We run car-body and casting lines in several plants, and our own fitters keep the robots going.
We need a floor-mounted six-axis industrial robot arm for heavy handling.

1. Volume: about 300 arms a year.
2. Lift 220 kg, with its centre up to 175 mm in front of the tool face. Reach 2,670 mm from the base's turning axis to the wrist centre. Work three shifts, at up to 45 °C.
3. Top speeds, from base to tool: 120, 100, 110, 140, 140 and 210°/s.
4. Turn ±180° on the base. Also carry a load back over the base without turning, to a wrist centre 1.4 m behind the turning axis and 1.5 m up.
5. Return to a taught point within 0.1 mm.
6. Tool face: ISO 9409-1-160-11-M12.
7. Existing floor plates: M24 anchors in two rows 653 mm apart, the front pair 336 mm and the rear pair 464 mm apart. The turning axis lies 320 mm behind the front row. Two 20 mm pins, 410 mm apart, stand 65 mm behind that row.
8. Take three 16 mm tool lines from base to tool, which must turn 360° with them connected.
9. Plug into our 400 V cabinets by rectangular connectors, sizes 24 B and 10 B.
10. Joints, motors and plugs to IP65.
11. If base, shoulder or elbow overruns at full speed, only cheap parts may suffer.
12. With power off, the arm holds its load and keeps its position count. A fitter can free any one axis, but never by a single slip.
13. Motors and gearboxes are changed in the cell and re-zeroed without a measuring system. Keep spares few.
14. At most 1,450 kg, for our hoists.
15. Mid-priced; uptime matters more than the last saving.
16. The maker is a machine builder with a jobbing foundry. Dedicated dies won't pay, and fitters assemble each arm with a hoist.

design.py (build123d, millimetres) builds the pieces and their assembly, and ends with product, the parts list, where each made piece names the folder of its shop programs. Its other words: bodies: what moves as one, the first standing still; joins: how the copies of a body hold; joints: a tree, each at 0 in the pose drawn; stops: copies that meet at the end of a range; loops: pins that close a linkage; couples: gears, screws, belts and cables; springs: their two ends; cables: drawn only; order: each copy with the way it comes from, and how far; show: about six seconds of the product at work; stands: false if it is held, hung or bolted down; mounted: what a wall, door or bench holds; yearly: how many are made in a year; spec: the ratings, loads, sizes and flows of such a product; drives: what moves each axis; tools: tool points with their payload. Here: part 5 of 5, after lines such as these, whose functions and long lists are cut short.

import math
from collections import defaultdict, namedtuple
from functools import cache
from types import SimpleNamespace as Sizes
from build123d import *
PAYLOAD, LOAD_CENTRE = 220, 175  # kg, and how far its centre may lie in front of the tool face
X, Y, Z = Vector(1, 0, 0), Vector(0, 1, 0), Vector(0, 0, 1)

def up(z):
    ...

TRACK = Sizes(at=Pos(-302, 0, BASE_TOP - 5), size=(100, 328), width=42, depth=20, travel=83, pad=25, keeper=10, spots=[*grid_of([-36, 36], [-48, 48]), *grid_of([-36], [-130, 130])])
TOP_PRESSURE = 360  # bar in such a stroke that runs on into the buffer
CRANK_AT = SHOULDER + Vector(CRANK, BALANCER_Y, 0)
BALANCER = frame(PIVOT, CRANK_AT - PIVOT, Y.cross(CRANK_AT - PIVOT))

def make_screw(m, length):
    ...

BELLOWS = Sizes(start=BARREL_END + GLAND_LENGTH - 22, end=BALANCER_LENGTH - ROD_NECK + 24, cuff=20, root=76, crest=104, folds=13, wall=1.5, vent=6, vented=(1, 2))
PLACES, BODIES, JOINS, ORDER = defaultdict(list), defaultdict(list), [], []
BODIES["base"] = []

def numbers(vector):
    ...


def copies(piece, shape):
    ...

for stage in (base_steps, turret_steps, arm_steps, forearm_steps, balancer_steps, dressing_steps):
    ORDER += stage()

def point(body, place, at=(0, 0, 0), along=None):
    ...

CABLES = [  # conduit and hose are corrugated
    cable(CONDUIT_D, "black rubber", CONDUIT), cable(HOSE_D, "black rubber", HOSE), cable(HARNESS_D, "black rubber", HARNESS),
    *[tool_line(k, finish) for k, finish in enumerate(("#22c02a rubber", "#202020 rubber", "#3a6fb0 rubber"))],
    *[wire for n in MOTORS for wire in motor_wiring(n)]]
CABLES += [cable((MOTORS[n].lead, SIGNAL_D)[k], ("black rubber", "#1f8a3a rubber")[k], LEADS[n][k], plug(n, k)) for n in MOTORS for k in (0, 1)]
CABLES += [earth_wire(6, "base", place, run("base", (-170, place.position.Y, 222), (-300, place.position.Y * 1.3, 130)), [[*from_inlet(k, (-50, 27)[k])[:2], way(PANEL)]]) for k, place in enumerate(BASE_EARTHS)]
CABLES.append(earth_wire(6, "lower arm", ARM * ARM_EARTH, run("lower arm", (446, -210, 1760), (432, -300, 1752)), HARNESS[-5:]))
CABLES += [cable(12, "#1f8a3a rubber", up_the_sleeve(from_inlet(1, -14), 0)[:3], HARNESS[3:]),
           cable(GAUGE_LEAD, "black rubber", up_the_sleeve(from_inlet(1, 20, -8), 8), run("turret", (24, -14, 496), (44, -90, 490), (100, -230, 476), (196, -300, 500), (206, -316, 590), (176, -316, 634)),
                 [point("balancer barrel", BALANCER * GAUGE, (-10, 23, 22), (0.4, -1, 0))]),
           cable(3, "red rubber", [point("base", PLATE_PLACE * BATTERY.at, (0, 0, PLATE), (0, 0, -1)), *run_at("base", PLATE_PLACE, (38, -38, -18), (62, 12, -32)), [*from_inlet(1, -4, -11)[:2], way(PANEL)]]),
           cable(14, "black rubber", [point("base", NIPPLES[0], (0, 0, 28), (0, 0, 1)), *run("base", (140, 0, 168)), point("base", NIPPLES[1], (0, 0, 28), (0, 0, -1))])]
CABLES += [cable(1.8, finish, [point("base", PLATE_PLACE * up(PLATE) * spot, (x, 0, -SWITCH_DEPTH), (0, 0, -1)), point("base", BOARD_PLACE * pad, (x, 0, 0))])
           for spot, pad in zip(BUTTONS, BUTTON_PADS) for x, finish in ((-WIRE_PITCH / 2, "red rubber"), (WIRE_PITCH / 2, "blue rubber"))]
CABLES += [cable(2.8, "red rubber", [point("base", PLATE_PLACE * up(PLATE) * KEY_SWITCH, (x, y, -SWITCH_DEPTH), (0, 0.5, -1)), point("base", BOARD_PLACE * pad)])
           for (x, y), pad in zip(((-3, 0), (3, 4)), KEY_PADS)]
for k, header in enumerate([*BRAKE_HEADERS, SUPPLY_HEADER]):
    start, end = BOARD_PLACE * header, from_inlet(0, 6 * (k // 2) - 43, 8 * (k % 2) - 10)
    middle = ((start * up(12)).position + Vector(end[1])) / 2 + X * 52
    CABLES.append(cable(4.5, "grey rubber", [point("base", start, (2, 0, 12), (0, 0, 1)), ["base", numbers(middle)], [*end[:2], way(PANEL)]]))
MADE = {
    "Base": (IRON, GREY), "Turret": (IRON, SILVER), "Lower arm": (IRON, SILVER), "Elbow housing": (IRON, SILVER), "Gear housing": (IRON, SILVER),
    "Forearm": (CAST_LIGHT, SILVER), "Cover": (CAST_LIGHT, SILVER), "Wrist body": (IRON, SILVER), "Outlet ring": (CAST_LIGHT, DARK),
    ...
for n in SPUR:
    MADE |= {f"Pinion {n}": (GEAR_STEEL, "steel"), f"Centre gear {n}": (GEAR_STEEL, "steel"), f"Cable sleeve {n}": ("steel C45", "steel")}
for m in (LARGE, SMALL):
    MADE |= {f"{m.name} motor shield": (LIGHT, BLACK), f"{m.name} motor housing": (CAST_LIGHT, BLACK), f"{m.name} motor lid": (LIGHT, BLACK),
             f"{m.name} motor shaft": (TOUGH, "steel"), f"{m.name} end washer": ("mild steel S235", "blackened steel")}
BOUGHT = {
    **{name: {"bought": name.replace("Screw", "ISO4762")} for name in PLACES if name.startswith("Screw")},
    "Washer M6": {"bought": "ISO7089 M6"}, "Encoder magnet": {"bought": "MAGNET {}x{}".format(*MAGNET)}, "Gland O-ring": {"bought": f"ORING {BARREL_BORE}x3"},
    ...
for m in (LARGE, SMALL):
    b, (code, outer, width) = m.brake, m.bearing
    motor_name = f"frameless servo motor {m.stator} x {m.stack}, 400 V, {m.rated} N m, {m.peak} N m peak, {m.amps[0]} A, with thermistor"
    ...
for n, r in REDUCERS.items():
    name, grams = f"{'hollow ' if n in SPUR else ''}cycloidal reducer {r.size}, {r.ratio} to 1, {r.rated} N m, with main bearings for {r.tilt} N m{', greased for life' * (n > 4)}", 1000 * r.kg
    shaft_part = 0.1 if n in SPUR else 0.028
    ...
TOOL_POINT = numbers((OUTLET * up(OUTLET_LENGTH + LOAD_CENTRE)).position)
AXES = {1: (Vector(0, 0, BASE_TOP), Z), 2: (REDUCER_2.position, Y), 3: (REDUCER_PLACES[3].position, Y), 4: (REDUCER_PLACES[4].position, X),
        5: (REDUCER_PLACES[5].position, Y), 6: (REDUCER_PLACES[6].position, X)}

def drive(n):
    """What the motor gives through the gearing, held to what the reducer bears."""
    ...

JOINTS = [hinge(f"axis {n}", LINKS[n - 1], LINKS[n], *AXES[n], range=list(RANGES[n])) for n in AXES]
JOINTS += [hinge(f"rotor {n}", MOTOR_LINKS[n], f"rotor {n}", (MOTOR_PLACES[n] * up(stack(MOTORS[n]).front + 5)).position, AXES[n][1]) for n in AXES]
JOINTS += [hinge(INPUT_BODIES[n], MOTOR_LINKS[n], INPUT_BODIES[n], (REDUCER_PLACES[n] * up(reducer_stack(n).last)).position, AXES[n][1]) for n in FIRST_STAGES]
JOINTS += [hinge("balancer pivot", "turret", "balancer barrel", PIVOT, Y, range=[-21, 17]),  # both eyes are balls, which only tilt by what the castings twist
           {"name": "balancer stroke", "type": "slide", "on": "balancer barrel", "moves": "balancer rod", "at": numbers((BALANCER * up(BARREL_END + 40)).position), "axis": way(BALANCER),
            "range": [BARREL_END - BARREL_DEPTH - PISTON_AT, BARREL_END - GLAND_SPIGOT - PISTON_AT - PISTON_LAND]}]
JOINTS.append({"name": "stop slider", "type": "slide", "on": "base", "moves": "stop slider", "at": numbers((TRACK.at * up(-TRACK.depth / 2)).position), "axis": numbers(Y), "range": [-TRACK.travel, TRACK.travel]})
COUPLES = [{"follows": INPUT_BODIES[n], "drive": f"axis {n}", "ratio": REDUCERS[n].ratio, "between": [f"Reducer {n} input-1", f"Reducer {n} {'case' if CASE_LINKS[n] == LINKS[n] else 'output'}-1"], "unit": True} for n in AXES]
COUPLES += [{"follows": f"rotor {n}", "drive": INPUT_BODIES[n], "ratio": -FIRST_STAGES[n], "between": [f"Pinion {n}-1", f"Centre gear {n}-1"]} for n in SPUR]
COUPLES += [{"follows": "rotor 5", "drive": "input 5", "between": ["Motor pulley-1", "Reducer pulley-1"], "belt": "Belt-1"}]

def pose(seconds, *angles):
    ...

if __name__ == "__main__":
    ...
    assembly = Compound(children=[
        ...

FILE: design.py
        *copies("Screw M6x10", make_screw(6, 10)),  # Screw M6x10
        *copies("Screw M6x16", make_screw(6, 16)),  # Screw M6x16
        *copies("Screw M6x20", make_screw(6, 20)),  # Screw M6x20
        *copies("Screw M6x25", make_screw(6, 25)),  # Screw M6x25
        *copies("Screw M6x55", make_screw(6, 55)),  # Screw M6x55
        *copies("Screw M6x75", make_screw(6, 75)),  # Screw M6x75
        *copies("Screw M8x25", make_screw(8, 25)),  # Screw M8x25
        *copies("Screw M8x30", make_screw(8, 30)),  # Screw M8x30
        *copies("Screw M8x35", make_screw(8, 35)),  # Screw M8x35
        *copies("Screw M8x90", make_screw(8, 90)),  # Screw M8x90
        *copies("Screw M10x25", make_screw(10, 25)),  # Screw M10x25
        *copies("Screw M10x30", make_screw(10, 30)),  # Screw M10x30
        *copies("Screw M10x35", make_screw(10, 35)),  # Screw M10x35
        *copies("Screw M10x40", make_screw(10, 40)),  # Screw M10x40
        *copies("Screw M10x55", make_screw(10, 55)),  # Screw M10x55
        *copies("Screw M10x160", make_screw(10, 160)),  # Screw M10x160
        *copies("Screw M12x35", make_screw(12, 35)),  # Screw M12x35
        *copies("Screw M12x40", make_screw(12, 40)),  # Screw M12x40
        *copies("Screw M12x45", make_screw(12, 45)),  # Screw M12x45
        *copies("Screw M12x50", make_screw(12, 50)),  # Screw M12x50
        *copies("Screw M16x35", make_screw(16, 35)),  # Screw M16x35
        *copies("Screw M16x55", make_screw(16, 55)),  # Screw M16x55
    ])

product = {
    "name": "Six-axis industrial robot arm, 220 kg at 2,670 mm",
    "yearly": 300,
    "pieces": {name: {"folder": name.lower().replace(" ", "_"), "material": material, "finish": finish} for name, (material, finish) in MADE.items()} | BOUGHT,
    "bodies": dict(BODIES),
    "joins": JOINS,
    "joints": JOINTS,
    "loops": [{"between": ["balancer rod", "lower arm"], "at": numbers(CRANK_AT), "axis": numbers(Y)}],
    "couples": COUPLES,
    "stops": [{"joint": "stop slider", "at": end, "between": ["Stop slider-1", f"Track pad-{k}"]} for k, end in enumerate((-TRACK.travel, TRACK.travel), 1)],
    "springs": [{"copy": "Bellows-1", "from": point("balancer barrel", BALANCER * up(BELLOWS.start)), "to": point("balancer rod", BALANCER * up(BELLOWS.end))}],
    "drives": [drive(n) for n in AXES],
    "tools": [{"on": "Outlet ring-1", "at": TOOL_POINT, "payload_kg": PAYLOAD}],
    # The cabinet, which is left out, holds the fuses, the drives and the two-channel stop circuit: a stop, or the fence's gate, cuts the drives' torque and their brake outputs.
    # Motor rail: 400 V from one drive for each axis; axes 1 to 3 take 25 A (64 A for a second), axes 4 to 6 take 8.3 A (20 A).
    #   The harness socket has all 18 phases. Axes 1 and 2: leads of 4 x 4 mm2. Axes 3 to 6: arm harness, junction box, leads of 4 x 4 and 4 x 1.5 mm2.
    # Brake rail: 24 V from each drive's brake output, by a pair in its power lead; 2.1 A lift a large brake, 1 A a small one, and then 14 V hold it open at a third of the heat.
    #   With the drives off, a 24 V feed fused at 10 A reaches the brake board. Through the key switch and a button in series, both on the connector plate, it opens one brake by hand.
    #   Brakes and feed take 14 contacts of the harness socket. In a power cut a portable 24 V battery, fused at 10 A, feeds the brake board through the same socket.
    # Earth: from each of the two sockets to a screw in the base, by each power lead to a screw in the motor's lid, and from the harness to the lower arm.
    # Encoder rail: 5 V, 0.1 A from each drive, by the signal socket and the screened green leads to the encoder boards, which answer on RS-485 with angle, turns and the winding's temperature.
    #   Four contacts an axis, and two for the balancer's gauge, whose contact stops the robot if the charge is lost: 26 of the signal socket's 42.
    # Backup rail: 3.6 V, 0.2 mA in all, from the battery box, by a fifth core of each green lead; the boards count the turns while the cabinet is off or unplugged.
    # Tool lines (bus, air, power): cable glands, sleeve 1, conduit, sleeve 4, hose, outlet ring.
    "cables": CABLES,
    "order": ORDER,
    "show": [pose(1.3, -50, 42, 8, 0, 40, 0), pose(0.9, -50, 12, -8, 0, 86, 60), pose(1.6, 55, -22, -20, 110, 50, -110), pose(1.1, 70, 34, -12, 0, -40, -30), pose(1.1, 0, 0, 0, 0, 0, 0)],
    "stands": False,
    "mounted": ["Base-1"],
    # The IP number is that of the joints, motors and plugs; the base is open toward its floor plate
    "spec": {"grams": 1193000, "volts": 400, "ip": 65, "mates": [["Outlet ring-1", "PCD 160"]],
             "loads": [{"on": "Outlet ring-1", "newtons": round(9.81 * PAYLOAD), "way": [0, 0, -1], "at": TOOL_POINT}, {"in": "Balancer barrel-1", "bar": TOP_PRESSURE}]},
}
